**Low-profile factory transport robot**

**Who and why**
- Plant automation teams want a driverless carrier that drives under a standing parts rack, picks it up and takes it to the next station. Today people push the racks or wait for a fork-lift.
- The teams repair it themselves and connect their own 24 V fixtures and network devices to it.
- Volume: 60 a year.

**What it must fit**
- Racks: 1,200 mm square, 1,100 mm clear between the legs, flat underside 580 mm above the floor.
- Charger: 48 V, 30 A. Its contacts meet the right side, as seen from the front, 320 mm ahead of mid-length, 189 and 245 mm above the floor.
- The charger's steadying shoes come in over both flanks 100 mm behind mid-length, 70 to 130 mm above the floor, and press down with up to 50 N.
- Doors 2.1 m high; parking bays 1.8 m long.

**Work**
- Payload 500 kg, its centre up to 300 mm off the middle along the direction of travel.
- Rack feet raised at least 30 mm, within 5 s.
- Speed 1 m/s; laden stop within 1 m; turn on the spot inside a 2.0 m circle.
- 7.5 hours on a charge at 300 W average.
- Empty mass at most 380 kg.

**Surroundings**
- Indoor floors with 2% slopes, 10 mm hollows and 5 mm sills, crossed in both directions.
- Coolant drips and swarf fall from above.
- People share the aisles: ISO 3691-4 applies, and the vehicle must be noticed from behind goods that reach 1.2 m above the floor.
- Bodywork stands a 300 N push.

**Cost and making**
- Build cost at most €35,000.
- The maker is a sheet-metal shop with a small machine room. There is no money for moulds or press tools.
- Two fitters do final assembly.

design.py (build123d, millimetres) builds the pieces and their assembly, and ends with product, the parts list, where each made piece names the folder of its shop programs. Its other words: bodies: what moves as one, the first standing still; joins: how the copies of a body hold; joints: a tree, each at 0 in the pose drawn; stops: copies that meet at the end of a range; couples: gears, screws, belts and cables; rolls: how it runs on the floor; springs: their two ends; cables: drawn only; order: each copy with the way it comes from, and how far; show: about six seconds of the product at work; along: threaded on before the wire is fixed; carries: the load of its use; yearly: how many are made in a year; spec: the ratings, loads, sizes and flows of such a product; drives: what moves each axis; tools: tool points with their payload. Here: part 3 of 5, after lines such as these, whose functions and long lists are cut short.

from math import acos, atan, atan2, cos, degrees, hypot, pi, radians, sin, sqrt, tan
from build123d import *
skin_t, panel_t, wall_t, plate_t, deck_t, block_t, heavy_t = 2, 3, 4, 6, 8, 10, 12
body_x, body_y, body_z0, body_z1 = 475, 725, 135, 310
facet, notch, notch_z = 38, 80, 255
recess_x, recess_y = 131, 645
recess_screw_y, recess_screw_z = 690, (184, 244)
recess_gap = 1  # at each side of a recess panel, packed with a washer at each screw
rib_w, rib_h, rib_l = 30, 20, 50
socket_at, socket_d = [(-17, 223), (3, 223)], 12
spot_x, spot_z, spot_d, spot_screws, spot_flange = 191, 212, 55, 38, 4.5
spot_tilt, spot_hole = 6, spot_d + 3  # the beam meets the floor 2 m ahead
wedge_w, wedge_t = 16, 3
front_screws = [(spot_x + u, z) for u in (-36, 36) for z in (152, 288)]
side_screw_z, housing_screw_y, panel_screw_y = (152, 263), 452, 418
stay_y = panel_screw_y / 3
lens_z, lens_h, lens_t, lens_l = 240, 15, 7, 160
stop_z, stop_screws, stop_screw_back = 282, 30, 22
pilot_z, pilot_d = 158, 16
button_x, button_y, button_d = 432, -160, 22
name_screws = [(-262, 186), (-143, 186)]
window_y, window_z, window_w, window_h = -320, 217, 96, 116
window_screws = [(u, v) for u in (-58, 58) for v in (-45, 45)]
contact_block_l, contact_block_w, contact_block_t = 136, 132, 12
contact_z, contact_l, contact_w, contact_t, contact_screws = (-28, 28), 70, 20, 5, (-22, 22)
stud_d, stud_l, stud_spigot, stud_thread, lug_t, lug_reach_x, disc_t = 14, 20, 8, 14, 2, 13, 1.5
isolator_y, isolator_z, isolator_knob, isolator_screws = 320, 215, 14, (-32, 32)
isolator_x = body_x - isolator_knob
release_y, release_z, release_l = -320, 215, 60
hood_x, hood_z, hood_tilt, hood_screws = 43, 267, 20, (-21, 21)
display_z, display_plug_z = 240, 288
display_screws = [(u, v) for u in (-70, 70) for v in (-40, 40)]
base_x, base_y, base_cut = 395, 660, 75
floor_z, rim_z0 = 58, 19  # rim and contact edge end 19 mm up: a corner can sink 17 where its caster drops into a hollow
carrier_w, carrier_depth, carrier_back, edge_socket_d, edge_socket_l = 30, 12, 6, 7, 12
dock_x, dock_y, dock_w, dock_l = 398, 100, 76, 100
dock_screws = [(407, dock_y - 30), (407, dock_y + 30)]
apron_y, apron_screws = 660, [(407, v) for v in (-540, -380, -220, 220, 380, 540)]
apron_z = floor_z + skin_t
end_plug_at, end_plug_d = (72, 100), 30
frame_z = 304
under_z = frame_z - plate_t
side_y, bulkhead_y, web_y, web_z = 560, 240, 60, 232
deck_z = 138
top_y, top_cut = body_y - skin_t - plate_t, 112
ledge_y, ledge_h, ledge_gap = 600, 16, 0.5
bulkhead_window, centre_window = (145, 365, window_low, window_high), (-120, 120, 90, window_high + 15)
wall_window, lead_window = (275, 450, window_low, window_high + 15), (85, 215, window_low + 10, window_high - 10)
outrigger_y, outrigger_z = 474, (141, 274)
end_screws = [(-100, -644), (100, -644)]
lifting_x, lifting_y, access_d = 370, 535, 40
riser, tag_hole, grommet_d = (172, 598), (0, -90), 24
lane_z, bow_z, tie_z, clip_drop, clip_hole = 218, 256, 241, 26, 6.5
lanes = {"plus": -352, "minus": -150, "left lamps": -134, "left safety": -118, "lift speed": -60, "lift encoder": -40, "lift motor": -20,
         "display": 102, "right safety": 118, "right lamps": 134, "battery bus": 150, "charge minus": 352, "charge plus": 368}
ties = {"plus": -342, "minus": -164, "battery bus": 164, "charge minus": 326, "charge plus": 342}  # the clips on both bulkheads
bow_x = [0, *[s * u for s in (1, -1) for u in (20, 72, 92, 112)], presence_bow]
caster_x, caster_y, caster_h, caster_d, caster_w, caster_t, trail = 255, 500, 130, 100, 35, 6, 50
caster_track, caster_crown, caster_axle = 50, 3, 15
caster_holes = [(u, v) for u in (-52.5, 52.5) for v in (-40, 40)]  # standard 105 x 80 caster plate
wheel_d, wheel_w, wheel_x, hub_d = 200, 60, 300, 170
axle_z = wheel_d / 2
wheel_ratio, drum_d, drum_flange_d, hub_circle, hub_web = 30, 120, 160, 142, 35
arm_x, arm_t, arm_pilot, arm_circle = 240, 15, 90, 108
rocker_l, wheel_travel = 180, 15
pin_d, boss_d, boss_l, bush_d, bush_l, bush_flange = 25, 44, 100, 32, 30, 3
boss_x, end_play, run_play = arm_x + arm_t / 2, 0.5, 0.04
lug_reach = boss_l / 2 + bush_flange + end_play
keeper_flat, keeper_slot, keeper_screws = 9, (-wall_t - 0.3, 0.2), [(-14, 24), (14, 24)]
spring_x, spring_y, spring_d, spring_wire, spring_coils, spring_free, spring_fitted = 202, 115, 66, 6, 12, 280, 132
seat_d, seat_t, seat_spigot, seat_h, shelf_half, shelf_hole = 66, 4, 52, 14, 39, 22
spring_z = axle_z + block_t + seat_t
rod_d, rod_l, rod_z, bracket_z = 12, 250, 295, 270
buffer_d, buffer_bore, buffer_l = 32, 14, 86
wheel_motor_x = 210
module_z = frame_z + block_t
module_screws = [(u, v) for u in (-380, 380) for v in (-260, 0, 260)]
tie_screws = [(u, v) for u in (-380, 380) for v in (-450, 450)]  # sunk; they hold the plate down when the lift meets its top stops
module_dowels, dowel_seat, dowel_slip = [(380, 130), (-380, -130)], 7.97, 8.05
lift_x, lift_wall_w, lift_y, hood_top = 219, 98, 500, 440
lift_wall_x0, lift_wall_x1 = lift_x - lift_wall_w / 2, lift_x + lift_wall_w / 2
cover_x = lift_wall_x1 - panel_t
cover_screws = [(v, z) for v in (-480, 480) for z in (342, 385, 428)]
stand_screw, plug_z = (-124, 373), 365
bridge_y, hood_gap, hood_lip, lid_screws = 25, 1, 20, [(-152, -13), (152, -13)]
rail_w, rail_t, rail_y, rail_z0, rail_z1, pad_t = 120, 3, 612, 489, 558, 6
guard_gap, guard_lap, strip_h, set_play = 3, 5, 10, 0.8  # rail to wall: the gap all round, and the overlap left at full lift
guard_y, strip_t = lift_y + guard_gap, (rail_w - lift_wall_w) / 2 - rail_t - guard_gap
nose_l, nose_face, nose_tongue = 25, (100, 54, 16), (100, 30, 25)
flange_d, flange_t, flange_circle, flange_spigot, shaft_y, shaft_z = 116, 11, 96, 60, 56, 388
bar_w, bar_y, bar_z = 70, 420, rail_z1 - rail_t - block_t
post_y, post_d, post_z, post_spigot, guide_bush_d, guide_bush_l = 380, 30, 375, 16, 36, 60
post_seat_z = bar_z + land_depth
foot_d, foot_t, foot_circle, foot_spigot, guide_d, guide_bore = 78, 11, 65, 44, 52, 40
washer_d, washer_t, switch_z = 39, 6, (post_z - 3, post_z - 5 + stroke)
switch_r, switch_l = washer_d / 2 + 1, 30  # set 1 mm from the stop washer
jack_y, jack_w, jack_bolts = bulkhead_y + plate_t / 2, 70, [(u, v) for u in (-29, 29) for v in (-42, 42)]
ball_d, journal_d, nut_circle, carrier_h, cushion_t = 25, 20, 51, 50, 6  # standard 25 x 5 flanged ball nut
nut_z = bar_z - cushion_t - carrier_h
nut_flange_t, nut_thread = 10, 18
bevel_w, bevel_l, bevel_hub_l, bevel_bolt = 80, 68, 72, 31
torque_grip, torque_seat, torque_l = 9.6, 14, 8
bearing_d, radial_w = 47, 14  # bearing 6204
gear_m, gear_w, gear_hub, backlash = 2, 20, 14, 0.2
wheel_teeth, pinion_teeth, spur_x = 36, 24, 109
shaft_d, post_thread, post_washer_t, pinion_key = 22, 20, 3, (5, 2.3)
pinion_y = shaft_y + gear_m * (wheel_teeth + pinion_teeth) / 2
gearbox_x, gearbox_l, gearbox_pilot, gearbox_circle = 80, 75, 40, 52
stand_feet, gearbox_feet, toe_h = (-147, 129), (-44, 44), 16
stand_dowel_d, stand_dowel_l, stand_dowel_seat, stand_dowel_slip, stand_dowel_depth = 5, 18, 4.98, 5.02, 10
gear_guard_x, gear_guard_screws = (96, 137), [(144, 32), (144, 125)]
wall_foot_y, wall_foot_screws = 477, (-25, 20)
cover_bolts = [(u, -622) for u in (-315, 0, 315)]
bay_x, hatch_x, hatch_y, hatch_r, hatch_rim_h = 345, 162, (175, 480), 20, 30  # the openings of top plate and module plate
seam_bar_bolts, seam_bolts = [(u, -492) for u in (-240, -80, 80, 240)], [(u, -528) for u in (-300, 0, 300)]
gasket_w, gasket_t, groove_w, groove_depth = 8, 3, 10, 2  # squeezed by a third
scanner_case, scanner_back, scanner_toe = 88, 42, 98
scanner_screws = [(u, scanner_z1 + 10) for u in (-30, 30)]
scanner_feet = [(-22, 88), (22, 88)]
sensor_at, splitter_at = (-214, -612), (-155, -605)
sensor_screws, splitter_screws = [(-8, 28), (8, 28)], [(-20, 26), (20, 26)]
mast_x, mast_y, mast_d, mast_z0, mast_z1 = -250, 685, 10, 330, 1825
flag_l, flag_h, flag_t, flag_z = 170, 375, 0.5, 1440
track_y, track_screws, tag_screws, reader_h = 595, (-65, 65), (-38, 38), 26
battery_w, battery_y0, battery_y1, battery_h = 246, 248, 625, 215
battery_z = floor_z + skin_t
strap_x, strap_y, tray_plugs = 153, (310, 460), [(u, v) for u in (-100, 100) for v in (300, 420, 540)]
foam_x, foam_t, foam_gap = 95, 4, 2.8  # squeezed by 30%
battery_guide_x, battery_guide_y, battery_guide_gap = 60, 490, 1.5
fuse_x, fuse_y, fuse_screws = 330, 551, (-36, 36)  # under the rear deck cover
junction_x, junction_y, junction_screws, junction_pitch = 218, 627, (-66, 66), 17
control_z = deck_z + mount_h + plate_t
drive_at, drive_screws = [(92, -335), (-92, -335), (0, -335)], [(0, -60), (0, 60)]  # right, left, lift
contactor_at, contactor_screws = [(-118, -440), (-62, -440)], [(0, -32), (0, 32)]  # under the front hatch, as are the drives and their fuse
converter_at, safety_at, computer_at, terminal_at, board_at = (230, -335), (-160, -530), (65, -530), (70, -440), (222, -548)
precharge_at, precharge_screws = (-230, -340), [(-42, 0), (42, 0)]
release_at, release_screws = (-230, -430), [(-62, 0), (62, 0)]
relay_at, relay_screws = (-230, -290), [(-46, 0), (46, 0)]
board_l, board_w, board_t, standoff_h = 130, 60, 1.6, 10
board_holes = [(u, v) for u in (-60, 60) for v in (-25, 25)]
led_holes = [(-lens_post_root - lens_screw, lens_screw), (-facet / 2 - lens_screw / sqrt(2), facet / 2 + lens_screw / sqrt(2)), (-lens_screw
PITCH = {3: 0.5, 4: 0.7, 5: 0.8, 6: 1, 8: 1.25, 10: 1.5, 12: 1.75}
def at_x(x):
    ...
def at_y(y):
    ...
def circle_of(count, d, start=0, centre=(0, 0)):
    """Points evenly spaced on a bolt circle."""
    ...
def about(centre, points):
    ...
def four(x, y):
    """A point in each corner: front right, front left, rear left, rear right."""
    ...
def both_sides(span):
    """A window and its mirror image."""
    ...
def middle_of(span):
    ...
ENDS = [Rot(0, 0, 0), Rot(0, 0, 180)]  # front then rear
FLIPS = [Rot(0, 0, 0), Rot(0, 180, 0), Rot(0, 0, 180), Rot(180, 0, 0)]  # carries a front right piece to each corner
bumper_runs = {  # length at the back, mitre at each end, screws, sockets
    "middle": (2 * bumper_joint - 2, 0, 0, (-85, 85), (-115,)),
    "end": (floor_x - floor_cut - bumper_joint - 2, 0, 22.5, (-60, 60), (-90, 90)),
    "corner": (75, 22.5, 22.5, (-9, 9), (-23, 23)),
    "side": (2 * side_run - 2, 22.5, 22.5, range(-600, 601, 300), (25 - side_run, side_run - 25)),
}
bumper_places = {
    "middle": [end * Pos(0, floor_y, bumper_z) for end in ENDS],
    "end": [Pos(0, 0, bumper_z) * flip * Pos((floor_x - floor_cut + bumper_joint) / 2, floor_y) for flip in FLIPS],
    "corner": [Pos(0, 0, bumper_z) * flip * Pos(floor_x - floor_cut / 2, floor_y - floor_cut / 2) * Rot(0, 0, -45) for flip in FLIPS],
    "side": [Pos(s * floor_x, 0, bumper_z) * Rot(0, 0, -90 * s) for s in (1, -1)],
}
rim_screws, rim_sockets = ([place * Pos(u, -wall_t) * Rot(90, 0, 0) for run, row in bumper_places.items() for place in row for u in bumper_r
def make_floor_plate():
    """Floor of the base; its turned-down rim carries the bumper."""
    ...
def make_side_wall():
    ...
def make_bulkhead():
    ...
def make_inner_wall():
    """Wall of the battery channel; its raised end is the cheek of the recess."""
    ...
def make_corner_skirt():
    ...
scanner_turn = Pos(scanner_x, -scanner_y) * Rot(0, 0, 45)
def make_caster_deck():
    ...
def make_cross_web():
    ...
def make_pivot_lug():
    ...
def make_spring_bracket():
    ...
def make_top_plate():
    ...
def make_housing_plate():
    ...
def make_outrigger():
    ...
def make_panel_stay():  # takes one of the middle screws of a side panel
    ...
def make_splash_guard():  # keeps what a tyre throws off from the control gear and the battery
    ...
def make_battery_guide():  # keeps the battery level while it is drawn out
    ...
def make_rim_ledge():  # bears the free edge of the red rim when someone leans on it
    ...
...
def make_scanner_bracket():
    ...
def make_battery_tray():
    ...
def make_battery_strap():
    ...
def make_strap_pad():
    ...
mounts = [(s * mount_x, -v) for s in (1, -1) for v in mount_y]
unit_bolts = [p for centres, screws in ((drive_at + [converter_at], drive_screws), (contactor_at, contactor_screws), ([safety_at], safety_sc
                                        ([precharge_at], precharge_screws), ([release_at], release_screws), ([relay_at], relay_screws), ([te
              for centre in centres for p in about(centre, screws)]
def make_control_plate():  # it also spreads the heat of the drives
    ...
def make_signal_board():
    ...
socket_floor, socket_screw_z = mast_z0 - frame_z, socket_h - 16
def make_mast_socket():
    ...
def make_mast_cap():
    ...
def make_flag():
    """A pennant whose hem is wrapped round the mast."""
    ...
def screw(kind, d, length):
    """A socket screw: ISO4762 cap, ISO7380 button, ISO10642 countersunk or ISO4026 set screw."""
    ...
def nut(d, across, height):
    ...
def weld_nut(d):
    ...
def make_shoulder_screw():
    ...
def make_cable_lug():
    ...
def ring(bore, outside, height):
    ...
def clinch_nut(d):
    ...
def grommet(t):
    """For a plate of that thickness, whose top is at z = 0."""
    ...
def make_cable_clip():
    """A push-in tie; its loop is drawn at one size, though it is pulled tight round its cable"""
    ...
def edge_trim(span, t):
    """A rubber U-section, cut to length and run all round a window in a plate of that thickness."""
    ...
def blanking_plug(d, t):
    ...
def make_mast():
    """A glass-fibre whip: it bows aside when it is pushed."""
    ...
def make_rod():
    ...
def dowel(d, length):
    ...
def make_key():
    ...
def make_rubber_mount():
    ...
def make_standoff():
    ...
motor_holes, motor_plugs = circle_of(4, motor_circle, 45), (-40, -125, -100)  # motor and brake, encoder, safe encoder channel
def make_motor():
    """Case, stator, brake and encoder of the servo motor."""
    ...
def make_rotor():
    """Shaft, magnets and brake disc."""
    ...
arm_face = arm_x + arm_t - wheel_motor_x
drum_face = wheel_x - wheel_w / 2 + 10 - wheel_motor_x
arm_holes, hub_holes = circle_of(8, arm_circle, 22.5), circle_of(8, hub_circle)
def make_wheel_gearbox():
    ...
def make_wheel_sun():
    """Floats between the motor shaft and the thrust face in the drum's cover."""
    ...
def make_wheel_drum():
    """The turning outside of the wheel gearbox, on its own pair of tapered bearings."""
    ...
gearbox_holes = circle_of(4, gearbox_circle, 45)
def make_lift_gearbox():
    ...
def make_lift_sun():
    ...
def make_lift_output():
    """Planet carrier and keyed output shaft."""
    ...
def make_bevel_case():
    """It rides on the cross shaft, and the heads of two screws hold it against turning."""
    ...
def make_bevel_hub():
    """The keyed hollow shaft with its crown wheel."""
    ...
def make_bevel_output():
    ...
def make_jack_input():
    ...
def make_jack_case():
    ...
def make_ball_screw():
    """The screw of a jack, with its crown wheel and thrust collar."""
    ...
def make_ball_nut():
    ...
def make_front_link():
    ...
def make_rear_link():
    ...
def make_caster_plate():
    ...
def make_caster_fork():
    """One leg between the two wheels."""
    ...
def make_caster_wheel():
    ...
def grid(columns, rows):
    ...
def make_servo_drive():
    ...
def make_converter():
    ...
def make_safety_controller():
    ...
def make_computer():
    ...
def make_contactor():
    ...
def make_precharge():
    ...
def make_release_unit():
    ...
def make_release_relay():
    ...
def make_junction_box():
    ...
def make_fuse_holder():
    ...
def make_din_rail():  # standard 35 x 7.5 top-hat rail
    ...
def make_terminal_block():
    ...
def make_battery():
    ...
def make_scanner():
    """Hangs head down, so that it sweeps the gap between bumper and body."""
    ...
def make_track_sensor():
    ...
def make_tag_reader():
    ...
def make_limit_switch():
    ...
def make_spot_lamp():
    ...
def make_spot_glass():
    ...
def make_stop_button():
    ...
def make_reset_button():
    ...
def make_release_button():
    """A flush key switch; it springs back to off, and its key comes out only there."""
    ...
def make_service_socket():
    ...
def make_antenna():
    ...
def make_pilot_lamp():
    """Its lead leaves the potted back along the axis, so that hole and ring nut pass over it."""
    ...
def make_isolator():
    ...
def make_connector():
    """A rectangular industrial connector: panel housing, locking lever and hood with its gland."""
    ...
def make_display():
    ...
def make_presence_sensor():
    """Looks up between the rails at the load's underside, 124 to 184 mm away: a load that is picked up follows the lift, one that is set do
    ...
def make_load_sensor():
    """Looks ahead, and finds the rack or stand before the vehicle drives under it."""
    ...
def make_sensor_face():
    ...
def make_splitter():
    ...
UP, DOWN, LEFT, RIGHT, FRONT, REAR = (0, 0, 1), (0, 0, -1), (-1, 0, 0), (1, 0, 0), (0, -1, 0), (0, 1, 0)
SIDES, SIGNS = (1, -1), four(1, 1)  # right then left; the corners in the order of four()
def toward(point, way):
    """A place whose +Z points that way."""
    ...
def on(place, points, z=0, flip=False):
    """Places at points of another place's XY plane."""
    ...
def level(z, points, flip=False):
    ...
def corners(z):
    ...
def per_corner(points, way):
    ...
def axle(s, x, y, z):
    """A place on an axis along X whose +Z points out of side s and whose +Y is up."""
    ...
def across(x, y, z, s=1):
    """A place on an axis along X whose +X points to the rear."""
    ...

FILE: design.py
notches = [Pos(sx * notch_middle[0], -sy * notch_middle[1]) * Rot(0, 0, angle) for (sx, sy), angle in zip(SIGNS, (45, -45, -135, 135))]
facets = [Pos(sx * (body_x - facet / 2), sy * (body_y - facet / 2), pilot_z) * Rot(0, 0, angle) * Rot(90, 0, 0) for (sx, sy), angle in zip(SIGNS, (45, -45, -135, 135))]
lenses = [Pos(x, y, lens_z) * Rot(0, 0, angle) for (x, y), angle in zip(four(body_x, body_y), (0, -90, 180, 90))]
led_boards = [lens * Pos(0, 0, -lens_h / 2 - board_t) for lens in lenses]
spots = [end * Pos(spot_x, wedge_t - top_y, spot_z) * Rot(90 + spot_tilt, 0, 0) for end in ENDS]
spot_ears, spot_stack = [(spot_x - spot_screws, -top_y), (spot_x + spot_screws, -top_y)], 2 * wedge_t + spot_flange / cos(radians(spot_tilt))
scanners = [end * scanner_turn for end in ENDS]
wheel_motors = [axle(s, wheel_motor_x, 0, axle_z) for s in SIDES]
lift_unit = across(gearbox_x - gearbox_l, pinion_y, shaft_z)
motors = wheel_motors + [lift_unit * Rot(0, 0, -90)]
half_tooth = Rot(0, 0, 180 / pinion_teeth)
jack_places = [Pos(x, y) * ENDS[y < 0] for x, y in jacks]
bevels = [across(x, shaft_y, shaft_z) for x, _ in rail_lines]
links = [toward((x, (y + shaft_y + (bevel_w - jack_w) / 2 * sy) / 2, shaft_z), (0, sy, 0)) for (x, y), (_, sy) in zip(jacks, SIGNS)]
flanges = [across(s * cover_x, shaft_y, shaft_z, s) for s in SIDES]
rails = [Pos(x, 0, rail_z1) for x, _ in rail_lines]
noses = [rail * end * Pos(0, -rail_y, -nose_h / 2) * Rot(90, 0, 0) for rail in rails for end in ENDS]
keepers = [across(s * (boss_x - lug_reach - block_t) - (s > 0) * wall_t, -rocker_l, axle_z) for s in SIDES]
contact_block = across(body_x - skin_t, window_y, window_z)
isolator = axle(-1, isolator_x, isolator_y, isolator_z)
display = Pos(0, recess_y, display_z) * Rot(0, 0, 180) * Rot(90, 0, 0)
spring_axes = [(s * spring_x, spring_y) for s in SIDES]
spring_top = spring_z + spring_fitted
droop_z = axle_z - (rocker_l + spring_y + 13.5) * wheel_travel / rocker_l  # where the shelf meets its stop
studs = [(0, v) for v in contact_z]
end_plates = [ENDS[0], Pos(0, 0, skin_t) * ENDS[1]]  # the rear one stands on the tongue of the battery tray
recess_sides = [(end, s, z) for end in ENDS for s in SIDES for z in recess_screw_z]
caster_bolts = [p for centre in four(caster_x, caster_y) for p in about(centre, caster_holes)]
stop_bolts = [(s * stop_screws, stop_screw_back) for s in SIDES]
fuses = [(-fuse_x, fuse_y), (fuse_x, fuse_y)]  # main, charge
lane_row, tie_row = [(x, lane_z) for x in lanes.values()], [(x, tie_z) for x in ties.values()]
clips = [(plate, end, x, y, z) for plate, end, y, row in (
    ("Cross web-1", ENDS[1], -web_y - plate_t / 2, lane_row + [(0, lane_z)]), ("Cross web-2", ENDS[0], web_y + plate_t / 2, lane_row),
    ("Bulkhead-1", ENDS[0], -bulkhead_y, tie_row + [(x, bow_z) for x in bow_x]), ("Bulkhead-2", ENDS[1], bulkhead_y, tie_row)) for x, z in row]
bulkhead_faces = [Location(at_y(s * (bulkhead_y + plate_t / 2))) for s in (-1, 1)]
wall_faces = [Location(at_x(s * (base_x - wall_t / 2))) for s in SIDES]
trims = {"Bulkhead trim": (bulkhead_window, plate_t), "Centre trim": (centre_window, plate_t), "Wall trim": (wall_window, wall_t), "Lead trim": (lead_window, wall_t)}

places = {
    "Floor plate": [Pos(0, 0, floor_z)],
    "Side wall": [Pos(s * (base_x - wall_t / 2), 0) for s in SIDES],
    "Bulkhead": [end * Pos(0, -bulkhead_y - plate_t / 2) for end in ENDS],
    "Inner wall": [Pos(sx * (recess_x + wall_t / 2), 0) * Rot(0, 0, 90 - 90 * sy) for sx, sy in SIGNS],
    "Corner skirt": corners((floor_z + deck_z) / 2),
    "Caster deck": corners(deck_z - deck_t / 2),
    "Cross web": [Pos(0, -web_y), Pos(0, web_y)],
    "Pivot lug": [Pos(s * (boss_x + k * (lug_reach + block_t / 2)), -rocker_l, axle_z) for s in SIDES for k in (-1, 1)],
    "Spring bracket": level(bracket_z, spring_axes),
    "Top plate": [Pos(0, 0, frame_z)],
    "Housing plate": [Pos(0, sy * (top_y + plate_t / 2)) * Rot(0, 0, 90 - 90 * sx) for sx, sy in SIGNS],
    "Outrigger": corners(sum(outrigger_z) / 2),
    "Panel stay": [flip * Pos(0, stay_y) for z in side_screw_z for flip in corners(z)],
    "Splash guard": [Pos(s * wheel_x, 0) for s in SIDES],
    "Battery guide": [Pos(s * battery_guide_x, 0) for s in SIDES],
    "Rim ledge": [Pos(s * (base_x + plate_t / 2), 0, body_z1 - skin_t - ledge_gap - ledge_h / 2) for s in SIDES],
    "Isolator bracket": [Pos(0, isolator_y, isolator_z) * ENDS[1]],
    "Caster nut": level(deck_z, caster_bolts),
    "Module nut": level(under_z, module_screws + tie_screws, True),
    "Lifting nut": level(under_z, four(lifting_x, lifting_y), True),
    "Blanking plug": [toward((s * base_x, -rocker_l, axle_z), (s, 0, 0)) for s in SIDES],
    "Floor grommet": level(floor_z, [*four(*riser)[1::2], tag_hole]),
    "Deck grommet": level(deck_z, four(*riser)[1::2]),
    "Cable clip": [Pos(x, y, z + clip_drop) * end * Rot(90, 0, 0) for _, end, x, y, z in clips],
    "Bulkhead trim": [p for face in bulkhead_faces for p in on(face, map(middle_of, both_sides(bulkhead_window)))],
    "Centre trim": on(bulkhead_faces[0], [middle_of(centre_window)]),
    "Wall trim": [p for face in wall_faces for p in on(face, map(middle_of, both_sides(wall_window)))][1:],  # no cable passes at the rear right
    "Lead trim": [face * Pos(middle_of(both_sides(lead_window)[1])) for face in wall_faces],
    **{f"{run.capitalize()} {piece}": row for piece in ("bumper", "carrier") for run, row in bumper_places.items()},
    "Rim screw": rim_screws,
    "Ledge apron": corners(floor_z + skin_t / 2)[:2],
    "Apron screw": [p for end in ENDS for p in on(end, apron_screws, apron_z)],
    "Dock pad": [Pos(0, dock_y, apron_z) * end for end in ENDS],
    "Dock screw": level(apron_z + deck_t, [(s * u, v) for s in SIDES for u, v in dock_screws]),
    "End plate": end_plates,
    "End plug": [plate * toward((end_plug_at[0], -base_y, end_plug_at[1]), FRONT) for plate in end_plates],
    "End plate screw": [p for plate in end_plates for p in on(plate, end_screws, floor_z + panel_t)],
    # casters
    "Caster plate": level(0, four(caster_x, caster_y)),
    "Caster fork": level(0, four(caster_x, caster_y)),
    "Caster wheel": [across(x + s * caster_track / 2, y + trail, caster_d / 2) for x, y in four(caster_x, caster_y) for s in SIDES],
    "Caster screw": level(caster_h - caster_t, caster_bolts, True),
    # wheel drives
    "Rocker arm": [across(s * boss_x - arm_t / 2, 0, axle_z) for s in SIDES],
    "Pivot boss": [across(s * boss_x, -rocker_l, axle_z) for s in SIDES],
    "Pivot bush": [across(s * boss_x + k * boss_l / 2, -rocker_l, axle_z, k) for s in SIDES for k in (-1, 1)],
    "Pivot pin": [axle(s, boss_x - lug_reach - block_t, -rocker_l, axle_z) for s in SIDES],
    "Keeper plate": keepers,
    "Keeper screw": [p for s, keeper in zip(SIDES, keepers) for p in on(keeper, keeper_screws, wall_t * (s < 0), s > 0)],
    "Spring shelf": [Pos(x, y, axle_z) * end for (x, y), end in zip(spring_axes, ENDS)],
    "Lower seat": level(axle_z + block_t, spring_axes),
    "Spring": level(spring_z, spring_axes),
    "Upper seat": level(spring_top + seat_t, spring_axes, True),
    "Buffer": level(spring_top + seat_t - seat_h - buffer_l, spring_axes),
    "Spring rod": level(rod_z, spring_axes),
    "Jam nut": level(bracket_z + heavy_t, spring_axes),
    "Preload nut": level(spring_top + seat_t, spring_axes),
    "Preload lock nut": level(spring_top + seat_t + 10.8, spring_axes),
    "Droop stop": level(droop_z, spring_axes, True),
    "Droop lock nut": level(droop_z - heavy_t, spring_axes, True),
    "Wheel gearbox": wheel_motors,
    "Wheel sun": wheel_motors,
    "Wheel drum": wheel_motors,
    "Arm screw": [p for motor in wheel_motors for p in on(motor, arm_holes, arm_face - arm_t, True)],
    "Wheel hub": [axle(s, wheel_x - wheel_w / 2, 0, axle_z) for s in SIDES],
    "Tyre": [axle(s, wheel_x - wheel_w / 2, 0, axle_z) for s in SIDES],
    "Hub screw": [p for motor in wheel_motors for p in on(motor, hub_holes, drum_face + hub_web)],
    "Motor": motors,
    "Rotor": motors,
    "Motor screw": [p for motor in motors for p in on(motor, motor_holes, -8, True)],
    # lift module
    "Module plate": [Pos(0, 0, frame_z)],
    "Module dowel": level(under_z, module_dowels),
    "Seam bar": [Pos(0, 0, frame_z) * end for end in ENDS],
    "Seam bar screw": [p for end in ENDS for p in on(end, seam_bar_bolts, under_z, True)],
    "Hatch rim": [end * Pos(0, -sum(hatch_y) / 2, module_z) for end in ENDS],
    "Module screw": level(module_z, module_screws),
    "Tie screw": level(module_z, tie_screws),
    "Module grommet": level(module_z, [switch_hole, (0, 0)]),
    "Guide housing": level(module_z, guides),
    "Guide bush": level(module_z + guide_h, guides),
    "Guide post": level(post_seat_z, guides),
    "Stop washer": level(post_z, guides),
    "Stop screw": level(post_z - washer_t, guides, True),
    "Limit switch": [toward((lift_x, switch_r - post_y, z), REAR) for z in switch_z],
    "Jack case": jack_places,
    "Jack input": [jack * toward((0, 0, shaft_z), FRONT) for jack in jack_places],
    "Ball screw": jack_places,
    "Ball nut": level(nut_z, jacks),
    "Foot screw": level(module_z + foot_t, foot_bolts),
    "Nut carrier": level(nut_z, jacks),
    "Nut screw": level(nut_z - nut_flange_t, [p for centre in jacks for p in about(centre, nut_holes)], True),
    "Nut cushion": level(nut_z + carrier_h, jacks),
    "Front link": links[:2],
    "Rear link": links[2:],
    "Bevel case": bevels,
    "Bevel hub": bevels,
    "Bevel output": [toward((sx * lift_x, shaft_y, shaft_z), (0, sy, 0)) for sx, sy in SIGNS],
    "Torque screw": [toward((s * (lift_x + bevel_l / 2), v, z), (s, 0, 0)) for s in SIDES for v, z in torque_holes],
    "Key": [across(0, shaft_y, shaft_z) * Location(Plane((d / 2 - key_seat, 0, z), x_dir=UP, z_dir=RIGHT)) for z, d in shaft_keys],
    "Cross shaft": [across(0, shaft_y, shaft_z)],
    "Spur wheel": [across(spur_x, shaft_y, shaft_z)],
    "Wheel set screw": [toward((spur_x + (gear_w + gear_hub) / 2, shaft_y + shaft_d / 2 - key_seat + key_w + 8, shaft_z), REAR)],
    "Bearing stand": [Pos(s * (cover_x - block_t / 2), 0) for s in SIDES],
    "Torque bush": [toward((s * (cover_x - block_t), v, z), (s, 0, 0)) for s in SIDES for v, z in torque_holes],
    "Gearbox stand": [Pos(gearbox_x, pinion_y, shaft_z)],
    "Stand screw": level(module_z + toe_h, stand_bolts),
    "Stand dowel": level(frame_z, stand_dowels),
    "Gear guard": [Pos()],

    "Guard screw": level(module_z + wall_t, gear_guard_screws),
    "Lift gearbox": [lift_unit],
    "Lift sun": motors[2:],
    "Lift output": [lift_unit * half_tooth],
    "Gearbox screw": on(lift_unit, gearbox_holes, gearbox_l + block_t),
    "Pinion": [across(spur_x, pinion_y, shaft_z) * half_tooth],
    "Pinion washer": [across(spur_x + gear_w / 2, pinion_y, shaft_z)],
    "Pinion screw": [across(spur_x + gear_w / 2 + panel_t, pinion_y, shaft_z)],
    "Lift wall": ENDS,
    "Wall nut": [end * place for end in ENDS for place in [toward((cover_x - panel_t, v, z), LEFT) for v, z in cover_screws] + [toward((lift_x, panel_t - lift_y, plug_z), REAR)]],
    "Wall foot": [Pos(0, 0, module_z + plate_t / 2) * flip * Pos(lift_x, wall_foot_y) for flip in (FLIPS[0], FLIPS[3], FLIPS[2], FLIPS[1])],
    "Hood bridge": [Pos(0, 0, hood_top - skin_t)],
    "Presence sensor": [Pos(0, 0, hood_top)],
    "Wall screw": level(module_z + plate_t, wall_bolts),
    "Plug screw": [end * toward((lift_x, -lift_y, plug_z), FRONT) for end in ENDS],
    "Wall cover": [Pos(s * (cover_x + panel_t / 2), 0) for s in SIDES],
    "Cover screw": [toward((s * lift_wall_x1, v, z), (s, 0, 0)) for s in SIDES for v, z in cover_screws + [stand_screw]],
    "Bearing flange": flanges,
    "Shaft outer ring": [flange * Pos(0, 0, flange_back) for flange in flanges],
    "Shaft inner ring": [flange * Pos(0, 0, flange_back) for flange in flanges],
    "Flange screw": [p for flange in flanges for p in on(flange, circle_of(6, flange_circle, 30), flange_t)],
    "Motor hood": ENDS,
    "Hood screw": [p for end in ENDS for p in on(end, lid_screws, hood_top)],
    "Rail": rails,
    "Rail bar": level(bar_z, rail_lines),
    "Rail guard": [rail * end * Pos(0, -guard_y) for rail in rails for end in ENDS],
    "Guard strip": level(rail_z0 + strip_h / 2, [(x + s * (rail_w / 2 - rail_t - strip_t / 2), 0) for x, _ in rail_lines for s in SIDES]),
    "Rail pad": rails,
    "Nose screw": [p for rail in rails for p in on(rail, rail_screws)],
    "Rail nose": noses,
    "Nose pad": [nose * Pos(0, 0, nose_l) for nose in noses],
    "Post washer": level(bar_z + block_t, guides),
    "Post screw": level(bar_z + block_t + post_washer_t, guides),
    "Carrier screw": level(bar_z + block_t, [p for centre in jacks for p in about(centre, carrier_holes)]),
    # red body
    "Lamp housing": [ENDS[0]],
    "Plain housing": ENDS,
    "Mast housing": [ENDS[1]],
    "Housing screw": [toward((sx * u, sy * (body_y + skin_t * (sx * sy > 0 and z < spot_z)), z), (0, sy, 0)) for sx, sy in SIGNS for u, z in front_screws],
    "Housing side screw": per_corner([(body_x, -housing_screw_y, z) for z in side_screw_z], RIGHT),
    "Stop bracket": notches,
    "Stop bracket screw": [p for place in notches for p in on(place, stop_bolts, body_z1)],
    "Stop bracket nut": [p for place in notches for p in on(place, stop_bolts, body_z1 - 2 * skin_t, True)],
    "Stop button": [place * toward((0, 0, stop_z), FRONT) for place in notches],
    "Stop button nut": [place * toward((0, skin_t, stop_z), REAR) for place in notches],
    "Light lens": lenses,
    "LED board": led_boards,
    "LED screw": [p for board in led_boards for p in on(board, led_holes, 0, True)],
    "Ready lamp": facets[0::2],
    "Fault lamp": facets[1::2],
    "Lamp nut": [place * Pos(0, 0, -skin_t) * Rot(180, 0, 0) for place in facets],
    "Name plate": [end * Pos(0, -body_y) for end in ENDS],
    "Name plate screw": [end * toward((u, -body_y - skin_t, z), FRONT) for end in ENDS for u, z in name_screws],
    "Spot lamp": spots,
    "Spot glass": spots,
    "Spot wedge": [end * Pos(x, y + back, spot_z) * Rot(turn, 0, 0) for end in ENDS for back, turn in ((0, -90), (spot_stack, 90)) for x, y in spot_ears],
    "Spot screw": [end * toward((x, y + spot_stack, spot_z), REAR) for end in ENDS for x, y in spot_ears],
    "Right panel": [ENDS[0]],
    "Left panel": [ENDS[1]],
    "Panel screw": [toward((s * body_x, v, z), (s, 0, 0)) for s in SIDES for v, z in panel_screws],
    "Contact block": [contact_block],
    "Block screw": on(contact_block, window_screws, skin_t),
    "Charging contact": on(contact_block, studs),
    "Contact stud": on(contact_block, studs),
    "Cable lug": on(contact_block, studs, -stud_l, True),
    "Lug washer": on(contact_block, studs, -stud_l - lug_t, True),
    "Lug screw": on(contact_block, studs, -stud_l - lug_t - disc_t, True),
    "Contact screw": on(contact_block, grid(contact_screws, contact_z), contact_t),
    "Contact nut": on(contact_block, grid(contact_screws, contact_z), -contact_block_t, True),
    "Isolator": [isolator],
    "Isolator screw": on(isolator, [(u, 0) for u in isolator_screws], panel_t),
    "Antenna": [Pos(button_x, button_y, body_z1)],
    "Reset button": [Pos(-button_x, button_y, body_z1)],
    "Release button": [toward((-body_x, release_y, release_z), LEFT)],
    "Deck nut": level(body_z1 - skin_t, [(s * button_x, button_y) for s in SIDES], True) + [toward((skin_t - body_x, release_y, release_z), RIGHT)],
    "Front recess": [ENDS[0]],
    "Rear recess": [ENDS[1]],
    "Recess rib": [end * Pos(s * (recess_x - recess_gap - panel_t - rib_w / 2), -recess_y - 7 - rib_l / 2, body_z0 + panel_t + rib_h / 2) for end in ENDS for s in SIDES],
    "Recess washer": [end * toward((s * recess_x, -recess_screw_y, z), (-s, 0, 0)) for end, s, z in recess_sides],
    "Recess screw": [end * toward((s * (recess_x - recess_gap - panel_t), -recess_screw_y, z), (-s, 0, 0)) for end, s, z in recess_sides],
    "Service socket": [toward((u, -recess_y, z), FRONT) for u, z in socket_at],
    "Socket nut": [toward((u, panel_t - recess_y, z), REAR) for u, z in socket_at],
    "Connector": hood_places,
    "Connector screw": [p for hood in hood_places for p in on(hood, [(0, v) for v in hood_screws], -panel_t, True)],
    "Display": [display],
    "Display screw": on(display, display_screws, -panel_t, True),
    "Front cover": [Pos(0, 0, body_z1)],
    "Rear cover": [Pos(0, 0, body_z1) * ENDS[1]],
    "Deck screw": [p for end in ENDS for p in on(end, cover_bolts, body_z1)],
    "Seam screw": [p for end in ENDS for p in on(end, seam_bolts, body_z1)],
    "Cover gasket": [Pos(0, 0, frame_z + groove_depth) * end for end in ENDS],
    "Load sensor": level(body_z1, [sensor_at]),
    "Sensor face": [toward((sensor_at[0], sensor_at[1] - 16, body_z1 + 22), FRONT)],
    "Splitter": level(body_z1, [splitter_at]),
    "Sensor screw": level(body_z1 + 4, about(sensor_at, sensor_screws) + about(splitter_at, splitter_screws)),
    "Mast socket": [Pos(mast_x, mast_y, frame_z)],
    "Socket screw": level(under_z, [(mast_x, mast_y)], True),
    "Mast": [Pos(mast_x, mast_y, mast_z0)],
    "Mast set screw": [toward((mast_x + mast_d / 2 + 6, mast_y, frame_z + socket_screw_z), RIGHT)],
    "Mast cap": [Pos(mast_x, mast_y, mast_z1)],
    "Flag": [Pos(mast_x, mast_y, flag_z - 6)],
    # sensors, supply and control gear
    "Scanner": scanners,
    "Scanner bracket": scanners,
    "Scanner screw": [place * toward((u, scanner_back + wall_t, z), REAR) for place in scanners for u, z in scanner_screws],
    "Scanner foot screw": [p for place in scanners for p in on(place, scanner_feet, deck_z + wall_t)],
    "Track sensor": [end * Pos(0, -track_y, floor_z - wall_t) for end in ENDS],
    "Tag reader": [Pos(0, 0, floor_z - wall_t)],
    "Floor sensor screw": level(floor_z - wall_t - reader_h, grid(track_screws, (-track_y, track_y)) + grid((0,), tag_screws), True),
    "Junction box": level(deck_z, four(junction_x, junction_y)),
    "Junction screw": level(deck_z + 4, [(x + u, y) for x, y in four(junction_x, junction_y) for u in junction_screws]),
    "Battery tray": [Pos(0, 0, floor_z)],
    "Battery": [Pos(0, 0, battery_z)],
    "Battery strap": level(deck_z, grid((0,), strap_y)),
    "Strap pad": level(battery_z + battery_h + foam_gap, grid((foam_x, -foam_x), strap_y)),
    "Strap screw": level(deck_z + skin_t, grid((strap_x, -strap_x), strap_y)),
    "Main fuse": level(deck_z, fuses[:1]),
    "Charge fuse": level(deck_z, fuses[1:]),
    "Fuse screw": level(deck_z + 4, [(x, y + v) for x, y in fuses for v in fuse_screws]),
    "Rubber mount": level(deck_z, mounts),
    "Control plate": [Pos(0, 0, control_z)],
    "Mount screw": level(control_z, mounts),
    "Servo drive": level(control_z, drive_at),
    "Converter": level(control_z, [converter_at]),
    "Contactor": level(control_z, contactor_at),
    "Precharge": level(control_z, [precharge_at]),
    "Release unit": level(control_z, [release_at]),
    "Release relay": level(control_z, [relay_at]),
    "Safety controller": level(control_z, [safety_at]),
    "Computer": level(control_z, [computer_at]),
    "Unit screw": level(control_z + 4, unit_bolts[:-2]),
    "DIN rail": level(control_z, [terminal_at]),
    "Rail screw": level(control_z + 1, unit_bolts[-2:]),
    "Terminal block": level(control_z, [terminal_at]),
    "Standoff": level(control_z, about(board_at, board_holes)),
    "Signal board": level(control_z + standoff_h, [board_at]),
    "Board screw": level(control_z + standoff_h + board_t, about(board_at, board_holes)),
}

# Threads engage one diameter or more in steel, 1.5 in aluminium and 2 in plastics; thinner sheet has weld or clinch nuts.
# Every screw of the casters, drives and lift is set with medium threadlocker, which no join names
screws = {
    "Dock screw": ("ISO10642", 4, 16), "End plate screw": ("ISO7380", 4, 10), "Caster screw": ("ISO4762", 10, 25), "Keeper screw": ("ISO4762", 6, 12),
    "Arm screw": ("ISO4762", 8, 25), "Hub screw": ("ISO4762", 8, 45), "Motor screw": ("ISO4762", 5, 16), "Module screw": ("ISO4762", 8, 25), "Tie screw": ("ISO10642", 8, 25),
    "Stop screw": ("ISO4762", 10, 20), "Foot screw": ("ISO4762", 6, 20), "Torque screw": ("ISO4762", 6, 10), "Guard screw": ("ISO4762", 4, 12),
    "Wheel set screw": ("ISO4026", 6, 8), "Stand screw": ("ISO4762", 5, 25), "Gearbox screw": ("ISO4762", 5, 20), "Pinion screw": ("ISO4762", 5, 12),
    "Wall screw": ("ISO4762", 6, 16), "Plug screw": ("ISO7380", 6, 8), "Cover screw": ("ISO7380", 6, 12), "Flange screw": ("ISO4762", 6, 20),
    "Hood screw": ("ISO4762", 6, 8), "Nose screw": ("ISO7380", 5, 12), "Post screw": ("ISO7380", 10, 20), "Nut screw": ("ISO4762", 6, 25), "Rim screw": ("ISO7380", 5, 10),
    "Housing screw": ("ISO7380", 6, 10), "Housing side screw": ("ISO7380", 4, 6), "Stop bracket screw": ("ISO7380", 4, 6), "LED screw": ("ISO7380", 3, 8),
    "Name plate screw": ("ISO7380", 4, 10), "Spot screw": ("ISO4762", 5, 16), "Panel screw": ("ISO7380", 4, 6), "Block screw": ("ISO7380", 5, 12),
    "Contact screw": ("ISO10642", 5, 25), "Isolator screw": ("ISO7380", 5, 12), "Recess screw": ("ISO7380", 4, 8), "Connector screw": ("ISO7380", 4, 10),
    "Display screw": ("ISO7380", 4, 10), "Deck screw": ("ISO10642", 6, 12), "Sensor screw": ("ISO4762", 4, 10), "Socket screw": ("ISO4762", 8, 20),
    "Mast set screw": ("ISO4026", 5, 6), "Scanner screw": ("ISO4762", 5, 12), "Scanner foot screw": ("ISO4762", 6, 12), "Floor sensor screw": ("ISO4762", 4, 30),
    "Junction screw": ("ISO4762", 4, 10), "Strap screw": ("ISO4762", 8, 10), "Fuse screw": ("ISO4762", 5, 12), "Lug screw": ("ISO4762", 6, 16),
    "Mount screw": ("ISO4762", 6, 12), "Unit screw": ("ISO4762", 4, 10), "Rail screw": ("ISO7380", 4, 8), "Board screw": ("ISO7380", 3, 8),
    "Seam bar screw": ("ISO7380", 4, 12), "Seam screw": ("ISO10642", 4, 12), "Apron screw": ("ISO7380", 4, 8),
}


def copies(name, shape=None):
    """Every copy of a piece in its place; a screw is made from its size."""
    shape = shape or screw(*screws[name])
    return [place * shape for place in places[name]]


if __name__ == "__main__":
    assembly = Compound(children=[
        *copies("Floor plate", make_floor_plate()),  # Floor plate
        *copies("Side wall", make_side_wall()),  # Side wall
        *copies("Bulkhead", make_bulkhead()),  # Bulkhead
        *copies("Inner wall", make_inner_wall()),  # Inner wall
        *copies("Corner skirt", make_corner_skirt()),  # Corner skirt
        *copies("Caster deck", make_caster_deck()),  # Caster deck
        *copies("Cross web", make_cross_web()),  # Cross web
        *copies("Pivot lug", make_pivot_lug()),  # Pivot lug
        *copies("Spring bracket", make_spring_bracket()),  # Spring bracket
        *copies("Top plate", make_top_plate()),  # Top plate
        *copies("Housing plate", make_housing_plate()),  # Housing plate
        *copies("Outrigger", make_outrigger()),  # Outrigger
        *copies("Panel stay", make_panel_stay()),  # Panel stay
        *copies("Splash guard", make_splash_guard()),  # Splash guard
        *copies("Battery guide", make_battery_guide()),  # Battery guide
        *copies("Rim ledge", make_rim_ledge()),  # Rim ledge
        *copies("Isolator bracket", make_isolator_bracket()),  # Isolator bracket
        *copies("Caster nut", weld_nut(10)),  # Caster nut
        *copies("Module nut", weld_nut(8)),  # Module nut
        *copies("Lifting nut", weld_nut(10)),  # Lifting nut
        *copies("Blanking plug", blanking_plug(access_d, wall_t)),  # Blanking plug
        *copies("Floor grommet", grommet(wall_t)),  # Floor grommet
        *copies("Deck grommet", grommet(deck_t)),  # Deck grommet
        *copies("Cable clip", make_cable_clip()),  # Cable clip
        *copies("Bulkhead trim", edge_trim(*trims["Bulkhead trim"])),  # Bulkhead trim
        *copies("Centre trim", edge_trim(*trims["Centre trim"])),  # Centre trim
        *copies("Wall trim", edge_trim(*trims["Wall trim"])),  # Wall trim
        *copies("Lead trim", edge_trim(*trims["Lead trim"])),  # Lead trim
        *copies("Middle bumper", make_middle_bumper()),  # Middle bumper
        *copies("End bumper", make_end_bumper()),  # End bumper
        *copies("Corner bumper", make_corner_bumper()),  # Corner bumper
        *copies("Side bumper", make_side_bumper()),  # Side bumper
        *copies("Middle carrier", edge_carrier("middle")),  # Middle carrier
        *copies("End carrier", edge_carrier("end")),  # End carrier
        *copies("Corner carrier", edge_carrier("corner")),  # Corner carrier
        *copies("Side carrier", edge_carrier("side")),  # Side carrier
        *copies("Rim screw"),  # Rim screw
        *copies("Ledge apron", make_ledge_apron()),  # Ledge apron
        *copies("Apron screw"),  # Apron screw
        *copies("Dock pad", make_dock_pad()),  # Dock pad
        *copies("Dock screw"),  # Dock screw
        *copies("End plate", make_end_plate()),  # End plate
        *copies("End plug", blanking_plug(end_plug_d, panel_t)),  # End plug
        *copies("End plate screw"),  # End plate screw
        *copies("Caster plate", make_caster_plate()),  # Caster plate
        *copies("Caster fork", make_caster_fork()),  # Caster fork
        *copies("Caster wheel", make_caster_wheel()),  # Caster wheel
        *copies("Caster screw"),  # Caster screw
        *copies("Rocker arm", make_rocker_arm()),  # Rocker arm
        *copies("Pivot boss", make_pivot_boss()),  # Pivot boss
        *copies("Pivot bush", make_pivot_bush()),  # Pivot bush
        *copies("Pivot pin", make_pivot_pin()),  # Pivot pin
        *copies("Keeper plate", make_keeper_plate()),  # Keeper plate
        *copies("Keeper screw"),  # Keeper screw
        *copies("Spring shelf", make_spring_shelf()),  # Spring shelf
        *copies("Lower seat", make_lower_seat()),  # Lower seat
        *copies("Spring", make_spring()),  # Spring
        *copies("Upper seat", make_upper_seat()),  # Upper seat
        *copies("Buffer", make_buffer()),  # Buffer
        *copies("Spring rod", make_rod()),  # Spring rod
        *copies("Jam nut", nut(12, 18, 10.8)),  # Jam nut
        *copies("Preload nut", nut(12, 18, 10.8)),  # Preload nut
        *copies("Preload lock nut", nut(12, 18, 6)),  # Preload lock nut
        *copies("Droop stop", make_droop_stop()),  # Droop stop
        *copies("Droop lock nut", nut(12, 18, 6)),  # Droop lock nut
        *copies("Wheel gearbox", make_wheel_gearbox()),  # Wheel gearbox
        *copies("Wheel sun", make_wheel_sun()),  # Wheel sun
        *copies("Wheel drum", make_wheel_drum()),  # Wheel drum
        *copies("Arm screw"),  # Arm screw
        *copies("Wheel hub", make_wheel_hub()),  # Wheel hub
        *copies("Tyre", make_tyre()),  # Tyre
        *copies("Hub screw"),  # Hub screw
        *copies("Motor", make_motor()),  # Motor
        *copies("Rotor", make_rotor()),  # Rotor
        *copies("Motor screw"),  # Motor screw
        *copies("Module plate", make_module_plate()),  # Module plate
        *copies("Module dowel", dowel(8, 16)),  # Module dowel
        *copies("Seam bar", make_seam_bar()),  # Seam bar
        *copies("Seam bar screw"),  # Seam bar screw
        *copies("Hatch rim", make_hatch_rim()),  # Hatch rim
        *copies("Module screw"),  # Module screw
        *copies("Tie screw"),  # Tie screw
        *copies("Module grommet", grommet(block_t)),  # Module grommet
        *copies("Guide housing", make_guide_housing()),  # Guide housing
        *copies("Guide bush", make_guide_bush()),  # Guide bush
        *copies("Guide post", make_guide_post()),  # Guide post
        *copies("Stop washer", make_stop_washer()),  # Stop washer
        *copies("Stop screw"),  # Stop screw
        *copies("Limit switch", make_limit_switch()),  # Limit switch
        *copies("Jack case", make_jack_case()),  # Jack case
        *copies("Jack input", make_jack_input()),  # Jack input
        *copies("Foot screw"),  # Foot screw
        *copies("Ball screw", make_ball_screw()),  # Ball screw
        *copies("Ball nut", make_ball_nut()),  # Ball nut
        *copies("Key", make_key()),  # Key
        *copies("Nut carrier", make_nut_carrier()),  # Nut carrier
        *copies("Nut screw"),  # Nut screw
        *copies("Nut cushion", make_nut_cushion()),  # Nut cushion
        *copies("Front link", make_front_link()),  # Front link
        *copies("Rear link", make_rear_link()),  # Rear link
        *copies("Cross shaft", make_cross_shaft()),  # Cross shaft
        *copies("Bevel case", make_bevel_case()),  # Bevel case
        *copies("Bevel hub", make_bevel_hub()),  # Bevel hub
        *copies("Bevel output", make_bevel_output()),  # Bevel output
        *copies("Torque screw"),  # Torque screw
        *copies("Spur wheel", make_spur_wheel()),  # Spur wheel
        *copies("Wheel set screw"),  # Wheel set screw
        *copies("Bearing stand", make_bearing_stand()),  # Bearing stand
        *copies("Torque bush", ring(torque_grip, torque_seat, torque_l)),  # Torque bush
        *copies("Gearbox stand", make_gearbox_stand()),  # Gearbox stand
        *copies("Stand screw"),  # Stand screw
        *copies("Stand dowel", dowel(stand_dowel_d, stand_dowel_l)),  # Stand dowel
        *copies("Lift gearbox", make_lift_gearbox()),  # Lift gearbox
        *copies("Lift sun", make_lift_sun()),  # Lift sun
        *copies("Lift output", make_lift_output()),  # Lift output
        *copies("Gearbox screw"),  # Gearbox screw
        *copies("Pinion", make_pinion()),  # Pinion
        *copies("Pinion washer", make_pinion_washer()),  # Pinion washer
        *copies("Pinion screw"),  # Pinion screw
        *copies("Gear guard", make_gear_guard()),  # Gear guard
        *copies("Guard screw"),  # Guard screw
        *copies("Lift wall", make_lift_wall()),  # Lift wall
        *copies("Wall nut", clinch_nut(6)),  # Wall nut
        *copies("Wall foot", make_wall_foot()),  # Wall foot
        *copies("Hood bridge", make_hood_bridge()),  # Hood bridge
        *copies("Presence sensor", make_presence_sensor()),  # Presence sensor
        *copies("Wall screw"),  # Wall screw
        *copies("Plug screw"),  # Plug screw
        *copies("Wall cover", make_wall_cover()),  # Wall cover
        *copies("Cover screw"),  # Cover screw
        *copies("Bearing flange", make_bearing_flange()),  # Bearing flange
        *copies("Shaft outer ring", ring(29.2, bearing_d, radial_w)),  # Shaft outer ring
        *copies("Shaft inner ring", ring(journal_d, 28.6, radial_w)),  # Shaft inner ring
        *copies("Flange screw"),  # Flange screw
        *copies("Motor hood", make_motor_hood()),  # Motor hood
        *copies("Hood screw"),  # Hood screw
        *copies("Rail", make_rail()),  # Rail
        *copies("Rail bar", make_rail_bar()),  # Rail bar
        *copies("Rail guard", make_rail_guard()),  # Rail guard
        *copies("Guard strip", make_guard_strip()),  # Guard strip
        *copies("Rail pad", make_rail_pad()),  # Rail pad
        *copies("Nose screw"),  # Nose screw
        *copies("Rail nose", make_rail_nose()),  # Rail nose
        *copies("Nose pad", make_nose_pad()),  # Nose pad
        *copies("Post washer", make_post_washer()),  # Post washer
        *copies("Post screw"),  # Post screw
        *copies("Carrier screw", make_shoulder_screw()),  # Carrier screw
        *copies("Lamp housing", make_lamp_housing()),  # Lamp housing
        *copies("Plain housing", make_plain_housing()),  # Plain housing
        *copies("Mast housing", make_mast_housing()),  # Mast housing
        *copies("Housing screw"),  # Housing screw
        *copies("Housing side screw"),  # Housing side screw
        *copies("Stop bracket", make_stop_bracket()),  # Stop bracket
        *copies("Stop bracket screw"),  # Stop bracket screw
        *copies("Stop bracket nut", clinch_nut(4)),  # Stop bracket nut
        *copies("Stop button", make_stop_button()),  # Stop button
        *copies("Stop button nut", nut(button_d, 27, 6)),  # Stop button nut
        *copies("Light lens", make_light_lens()),  # Light lens
        *copies("LED board", make_led_board()),  # LED board
        *copies("LED screw"),  # LED screw
        *copies("Ready lamp", make_pilot_lamp()),  # Ready lamp
        *copies("Fault lamp", make_pilot_lamp()),  # Fault lamp
        *copies("Lamp nut", nut(pilot_d, 19, 4)),  # Lamp nut
        *copies("Name plate", make_name_plate()),  # Name plate
        *copies("Name plate screw"),  # Name plate screw
        *copies("Spot lamp", make_spot_lamp()),  # Spot lamp
        *copies("Spot glass", make_spot_glass()),  # Spot glass
        *copies("Spot wedge", make_spot_wedge()),  # Spot wedge
        *copies("Spot screw"),  # Spot screw
        *copies("Right panel", make_right_panel()),  # Right panel
        *copies("Left panel", make_left_panel()),  # Left panel
        *copies("Panel screw"),  # Panel screw
        *copies("Contact block", make_contact_block()),  # Contact block
        *copies("Block screw"),  # Block screw
        *copies("Charging contact", make_charging_contact()),  # Charging contact
        *copies("Contact stud", make_contact_stud()),  # Contact stud
        *copies("Cable lug", make_cable_lug()),  # Cable lug
        *copies("Lug washer", ring(6.4, 14, disc_t)),  # Lug washer
        *copies("Lug screw"),  # Lug screw
        *copies("Contact screw"),  # Contact screw
        *copies("Contact nut", nut(5, 8, 4.7)),  # Contact nut
        *copies("Isolator", make_isolator()),  # Isolator
        *copies("Isolator screw"),  # Isolator screw
        *copies("Antenna", make_antenna()),  # Antenna
        *copies("Reset button", make_reset_button()),  # Reset button
        *copies("Release button", make_release_button()),  # Release button
        *copies("Deck nut", nut(button_d, 27, 6)),  # Deck nut
        *copies("Front recess", make_front_recess()),  # Front recess
        *copies("Rear recess", make_rear_recess()),  # Rear recess
        *copies("Recess rib", make_recess_rib()),  # Recess rib
        *copies("Recess washer", ring(4.3, 12, recess_gap)),  # Recess washer
        *copies("Recess screw"),  # Recess screw
        *copies("Service socket", make_service_socket()),  # Service socket
        *copies("Socket nut", nut(socket_d, 14, 3)),  # Socket nut
        *copies("Connector", make_connector()),  # Connector
        *copies("Connector screw"),  # Connector screw
        *copies("Display", make_display()),  # Display
        *copies("Display screw"),  # Display screw
        *copies("Front cover", make_front_cover()),  # Front cover
        *copies("Rear cover", make_rear_cover()),  # Rear cover
        *copies("Deck screw"),  # Deck screw
        *copies("Seam screw"),  # Seam screw
        *copies("Cover gasket", make_cover_gasket()),  # Cover gasket
        *copies("Load sensor", make_load_sensor()),  # Load sensor
        *copies("Sensor face", make_sensor_face()),  # Sensor face
        *copies("Splitter", make_splitter()),  # Splitter
        *copies("Sensor screw"),  # Sensor screw
        *copies("Mast socket", make_mast_socket()),  # Mast socket
        *copies("Socket screw"),  # Socket screw
        *copies("Mast", make_mast()),  # Mast
        *copies("Mast set screw"),  # Mast set screw
        *copies("Mast cap", make_mast_cap()),  # Mast cap
        *copies("Flag", make_flag()),  # Flag
        *copies("Scanner", make_scanner()),  # Scanner
        *copies("Scanner bracket", make_scanner_bracket()),  # Scanner bracket
        *copies("Scanner screw"),  # Scanner screw
        *copies("Scanner foot screw"),  # Scanner foot screw
        *copies("Track sensor", make_track_sensor()),  # Track sensor
        *copies("Tag reader", make_tag_reader()),  # Tag reader
        *copies("Floor sensor screw"),  # Floor sensor screw
        *copies("Junction box", make_junction_box()),  # Junction box
        *copies("Junction screw"),  # Junction screw
        *copies("Battery tray", make_battery_tray()),  # Battery tray
        *copies("Battery", make_battery()),  # Battery
        *copies("Battery strap", make_battery_strap()),  # Battery strap
        *copies("Strap pad", make_strap_pad()),  # Strap pad
        *copies("Strap screw"),  # Strap screw
        *copies("Main fuse", make_fuse_holder()),  # Main fuse
        *copies("Charge fuse", make_fuse_holder()),  # Charge fuse
        *copies("Fuse screw"),  # Fuse screw
        *copies("Rubber mount", make_rubber_mount()),  # Rubber mount
        *copies("Control plate", make_control_plate()),  # Control plate
        *copies("Mount screw"),  # Mount screw
        *copies("Servo drive", make_servo_drive()),  # Servo drive
        *copies("Converter", make_converter()),  # Converter
        *copies("Contactor", make_contactor()),  # Contactor
        *copies("Precharge", make_precharge()),  # Precharge
        *copies("Release unit", make_release_unit()),  # Release unit
        *copies("Release relay", make_release_relay()),  # Release relay
        *copies("Safety controller", make_safety_controller()),  # Safety controller
        *copies("Computer", make_computer()),  # Computer
        *copies("Unit screw"),  # Unit screw
        *copies("DIN rail", make_din_rail()),  # DIN rail
        *copies("Rail screw"),  # Rail screw
        *copies("Terminal block", make_terminal_block()),  # Terminal block
        *copies("Standoff", make_standoff()),  # Standoff
        *copies("Signal board", make_signal_board()),  # Signal board
        *copies("Board screw"),  # Board screw
    ])


# ======================================================================== product
def every(*names):
    return [f"{name}-{k + 1}" for name in names for k in range(len(places[name]))]


def share(k, count, *names):
    """The k-th of count equal shares of the copies of each piece: those of one side or corner."""
    return [copy for name in names for copy in every(name)[k * len(places[name]) // count:(k + 1) * len(places[name]) // count]]

def made(name, material, finish, **more):
    return {name: {"folder": name.lower().replace(" ", "_"), "material": material, "finish": finish, **more}}


def bought(names, description, finish, grams=None, threads=(), **more):
    return {name: {"bought": description, "finish": finish, **({"grams": grams} if grams else {}), **({"threads": list(threads)} if threads else {}), **more} for name in names.split(", ")}


def female(d, points, z0, z1):
    return [{"male": False, "d": d, "pitch": PITCH[d], "from": [u, v, z0], "to": [u, v, z1]} for u, v in points]


def thread(male, d, pitch, z0, z1):
    return [{"male": male, "d": d, "pitch": pitch, "from": [0, 0, z0], "to": [0, 0, z1]}]


RED, BLACK, ZINC = "#d8143c paint", "#16191d paint", "zinc steel"
S235, S355, DC01, C45, ALU = "mild steel S235", "structural steel S355", "steel DC01", "steel C45", "aluminium 6061-T6"
frame_pieces = ["Floor plate", "Side wall", "Bulkhead", "Inner wall", "Corner skirt", "Caster deck", "Cross web", "Pivot lug", "Spring bracket", "Top plate", "Housing plate", "Outrigger", "Battery tray",
                "Rim ledge", "Isolator bracket", "Panel stay", "Splash guard", "Battery guide"]
SERVO = "brushless servo motor 60 mm, 48 V 400 W 3000 rpm 1.27 Nm, with 24 V holding brake 1.5 Nm and encoder with a second, safe channel, IP65"
WHEEL_GEARBOX = "planetary wheel gearbox 30:1, two stages, with tapered wheel bearings 6 kN and lip seal, IP65"
LIFT_GEARBOX = "planetary gearbox 60 mm, 10:1, keyed shaft 14 mm"
JACK = "ball screw jack 25 x 5, 12 kN, with bevel gearbox 1:1, sealed and greased for life; flanged nut with wipers and lubricator"
BEVEL = "three-way bevel gearbox 1:1, 20 Nm, keyed hollow shaft 20 mm, sealed and greased for life"
CASTER = f"twin-wheel swivel castor, two crowned antistatic polyurethane wheels {caster_d} x {caster_w}, 500 kg, trail {trail}, plate 105 x 80, height 130"
BUSH = "self-lubricating flanged bush, bronze with graphite plugs"
SPOT = "blue LED floor spot lamp 24 V 5 W, IP67"
LOAD_SENSOR = "ultrasonic load sensor 24 V 1 W, IO-Link"


def contact_edge(run):
    """Rubber and C-rail of one length; the middle ones end the two chains."""
    length, _, _, bolts, _ = bumper_runs[run]
    name = f"safety contact edge 24 V in aluminium C-rail, made to length {length}, " + ("with socket and 8.2 kohm end resistor" if run == "middle" else "with two sockets")
    threads = [{"male": False, "d": 5, "pitch": PITCH[5], "from": [u, 0, 0], "to": [u, carrier_back, 0]} for u in bolts]
    return {**bought(f"{run.capitalize()} bumper", name, "#14171a rubber", material="rubber EPDM"), **bought(f"{run.capitalize()} carrier", name, "aluminium", threads=threads, material=ALU)}


pieces = {}
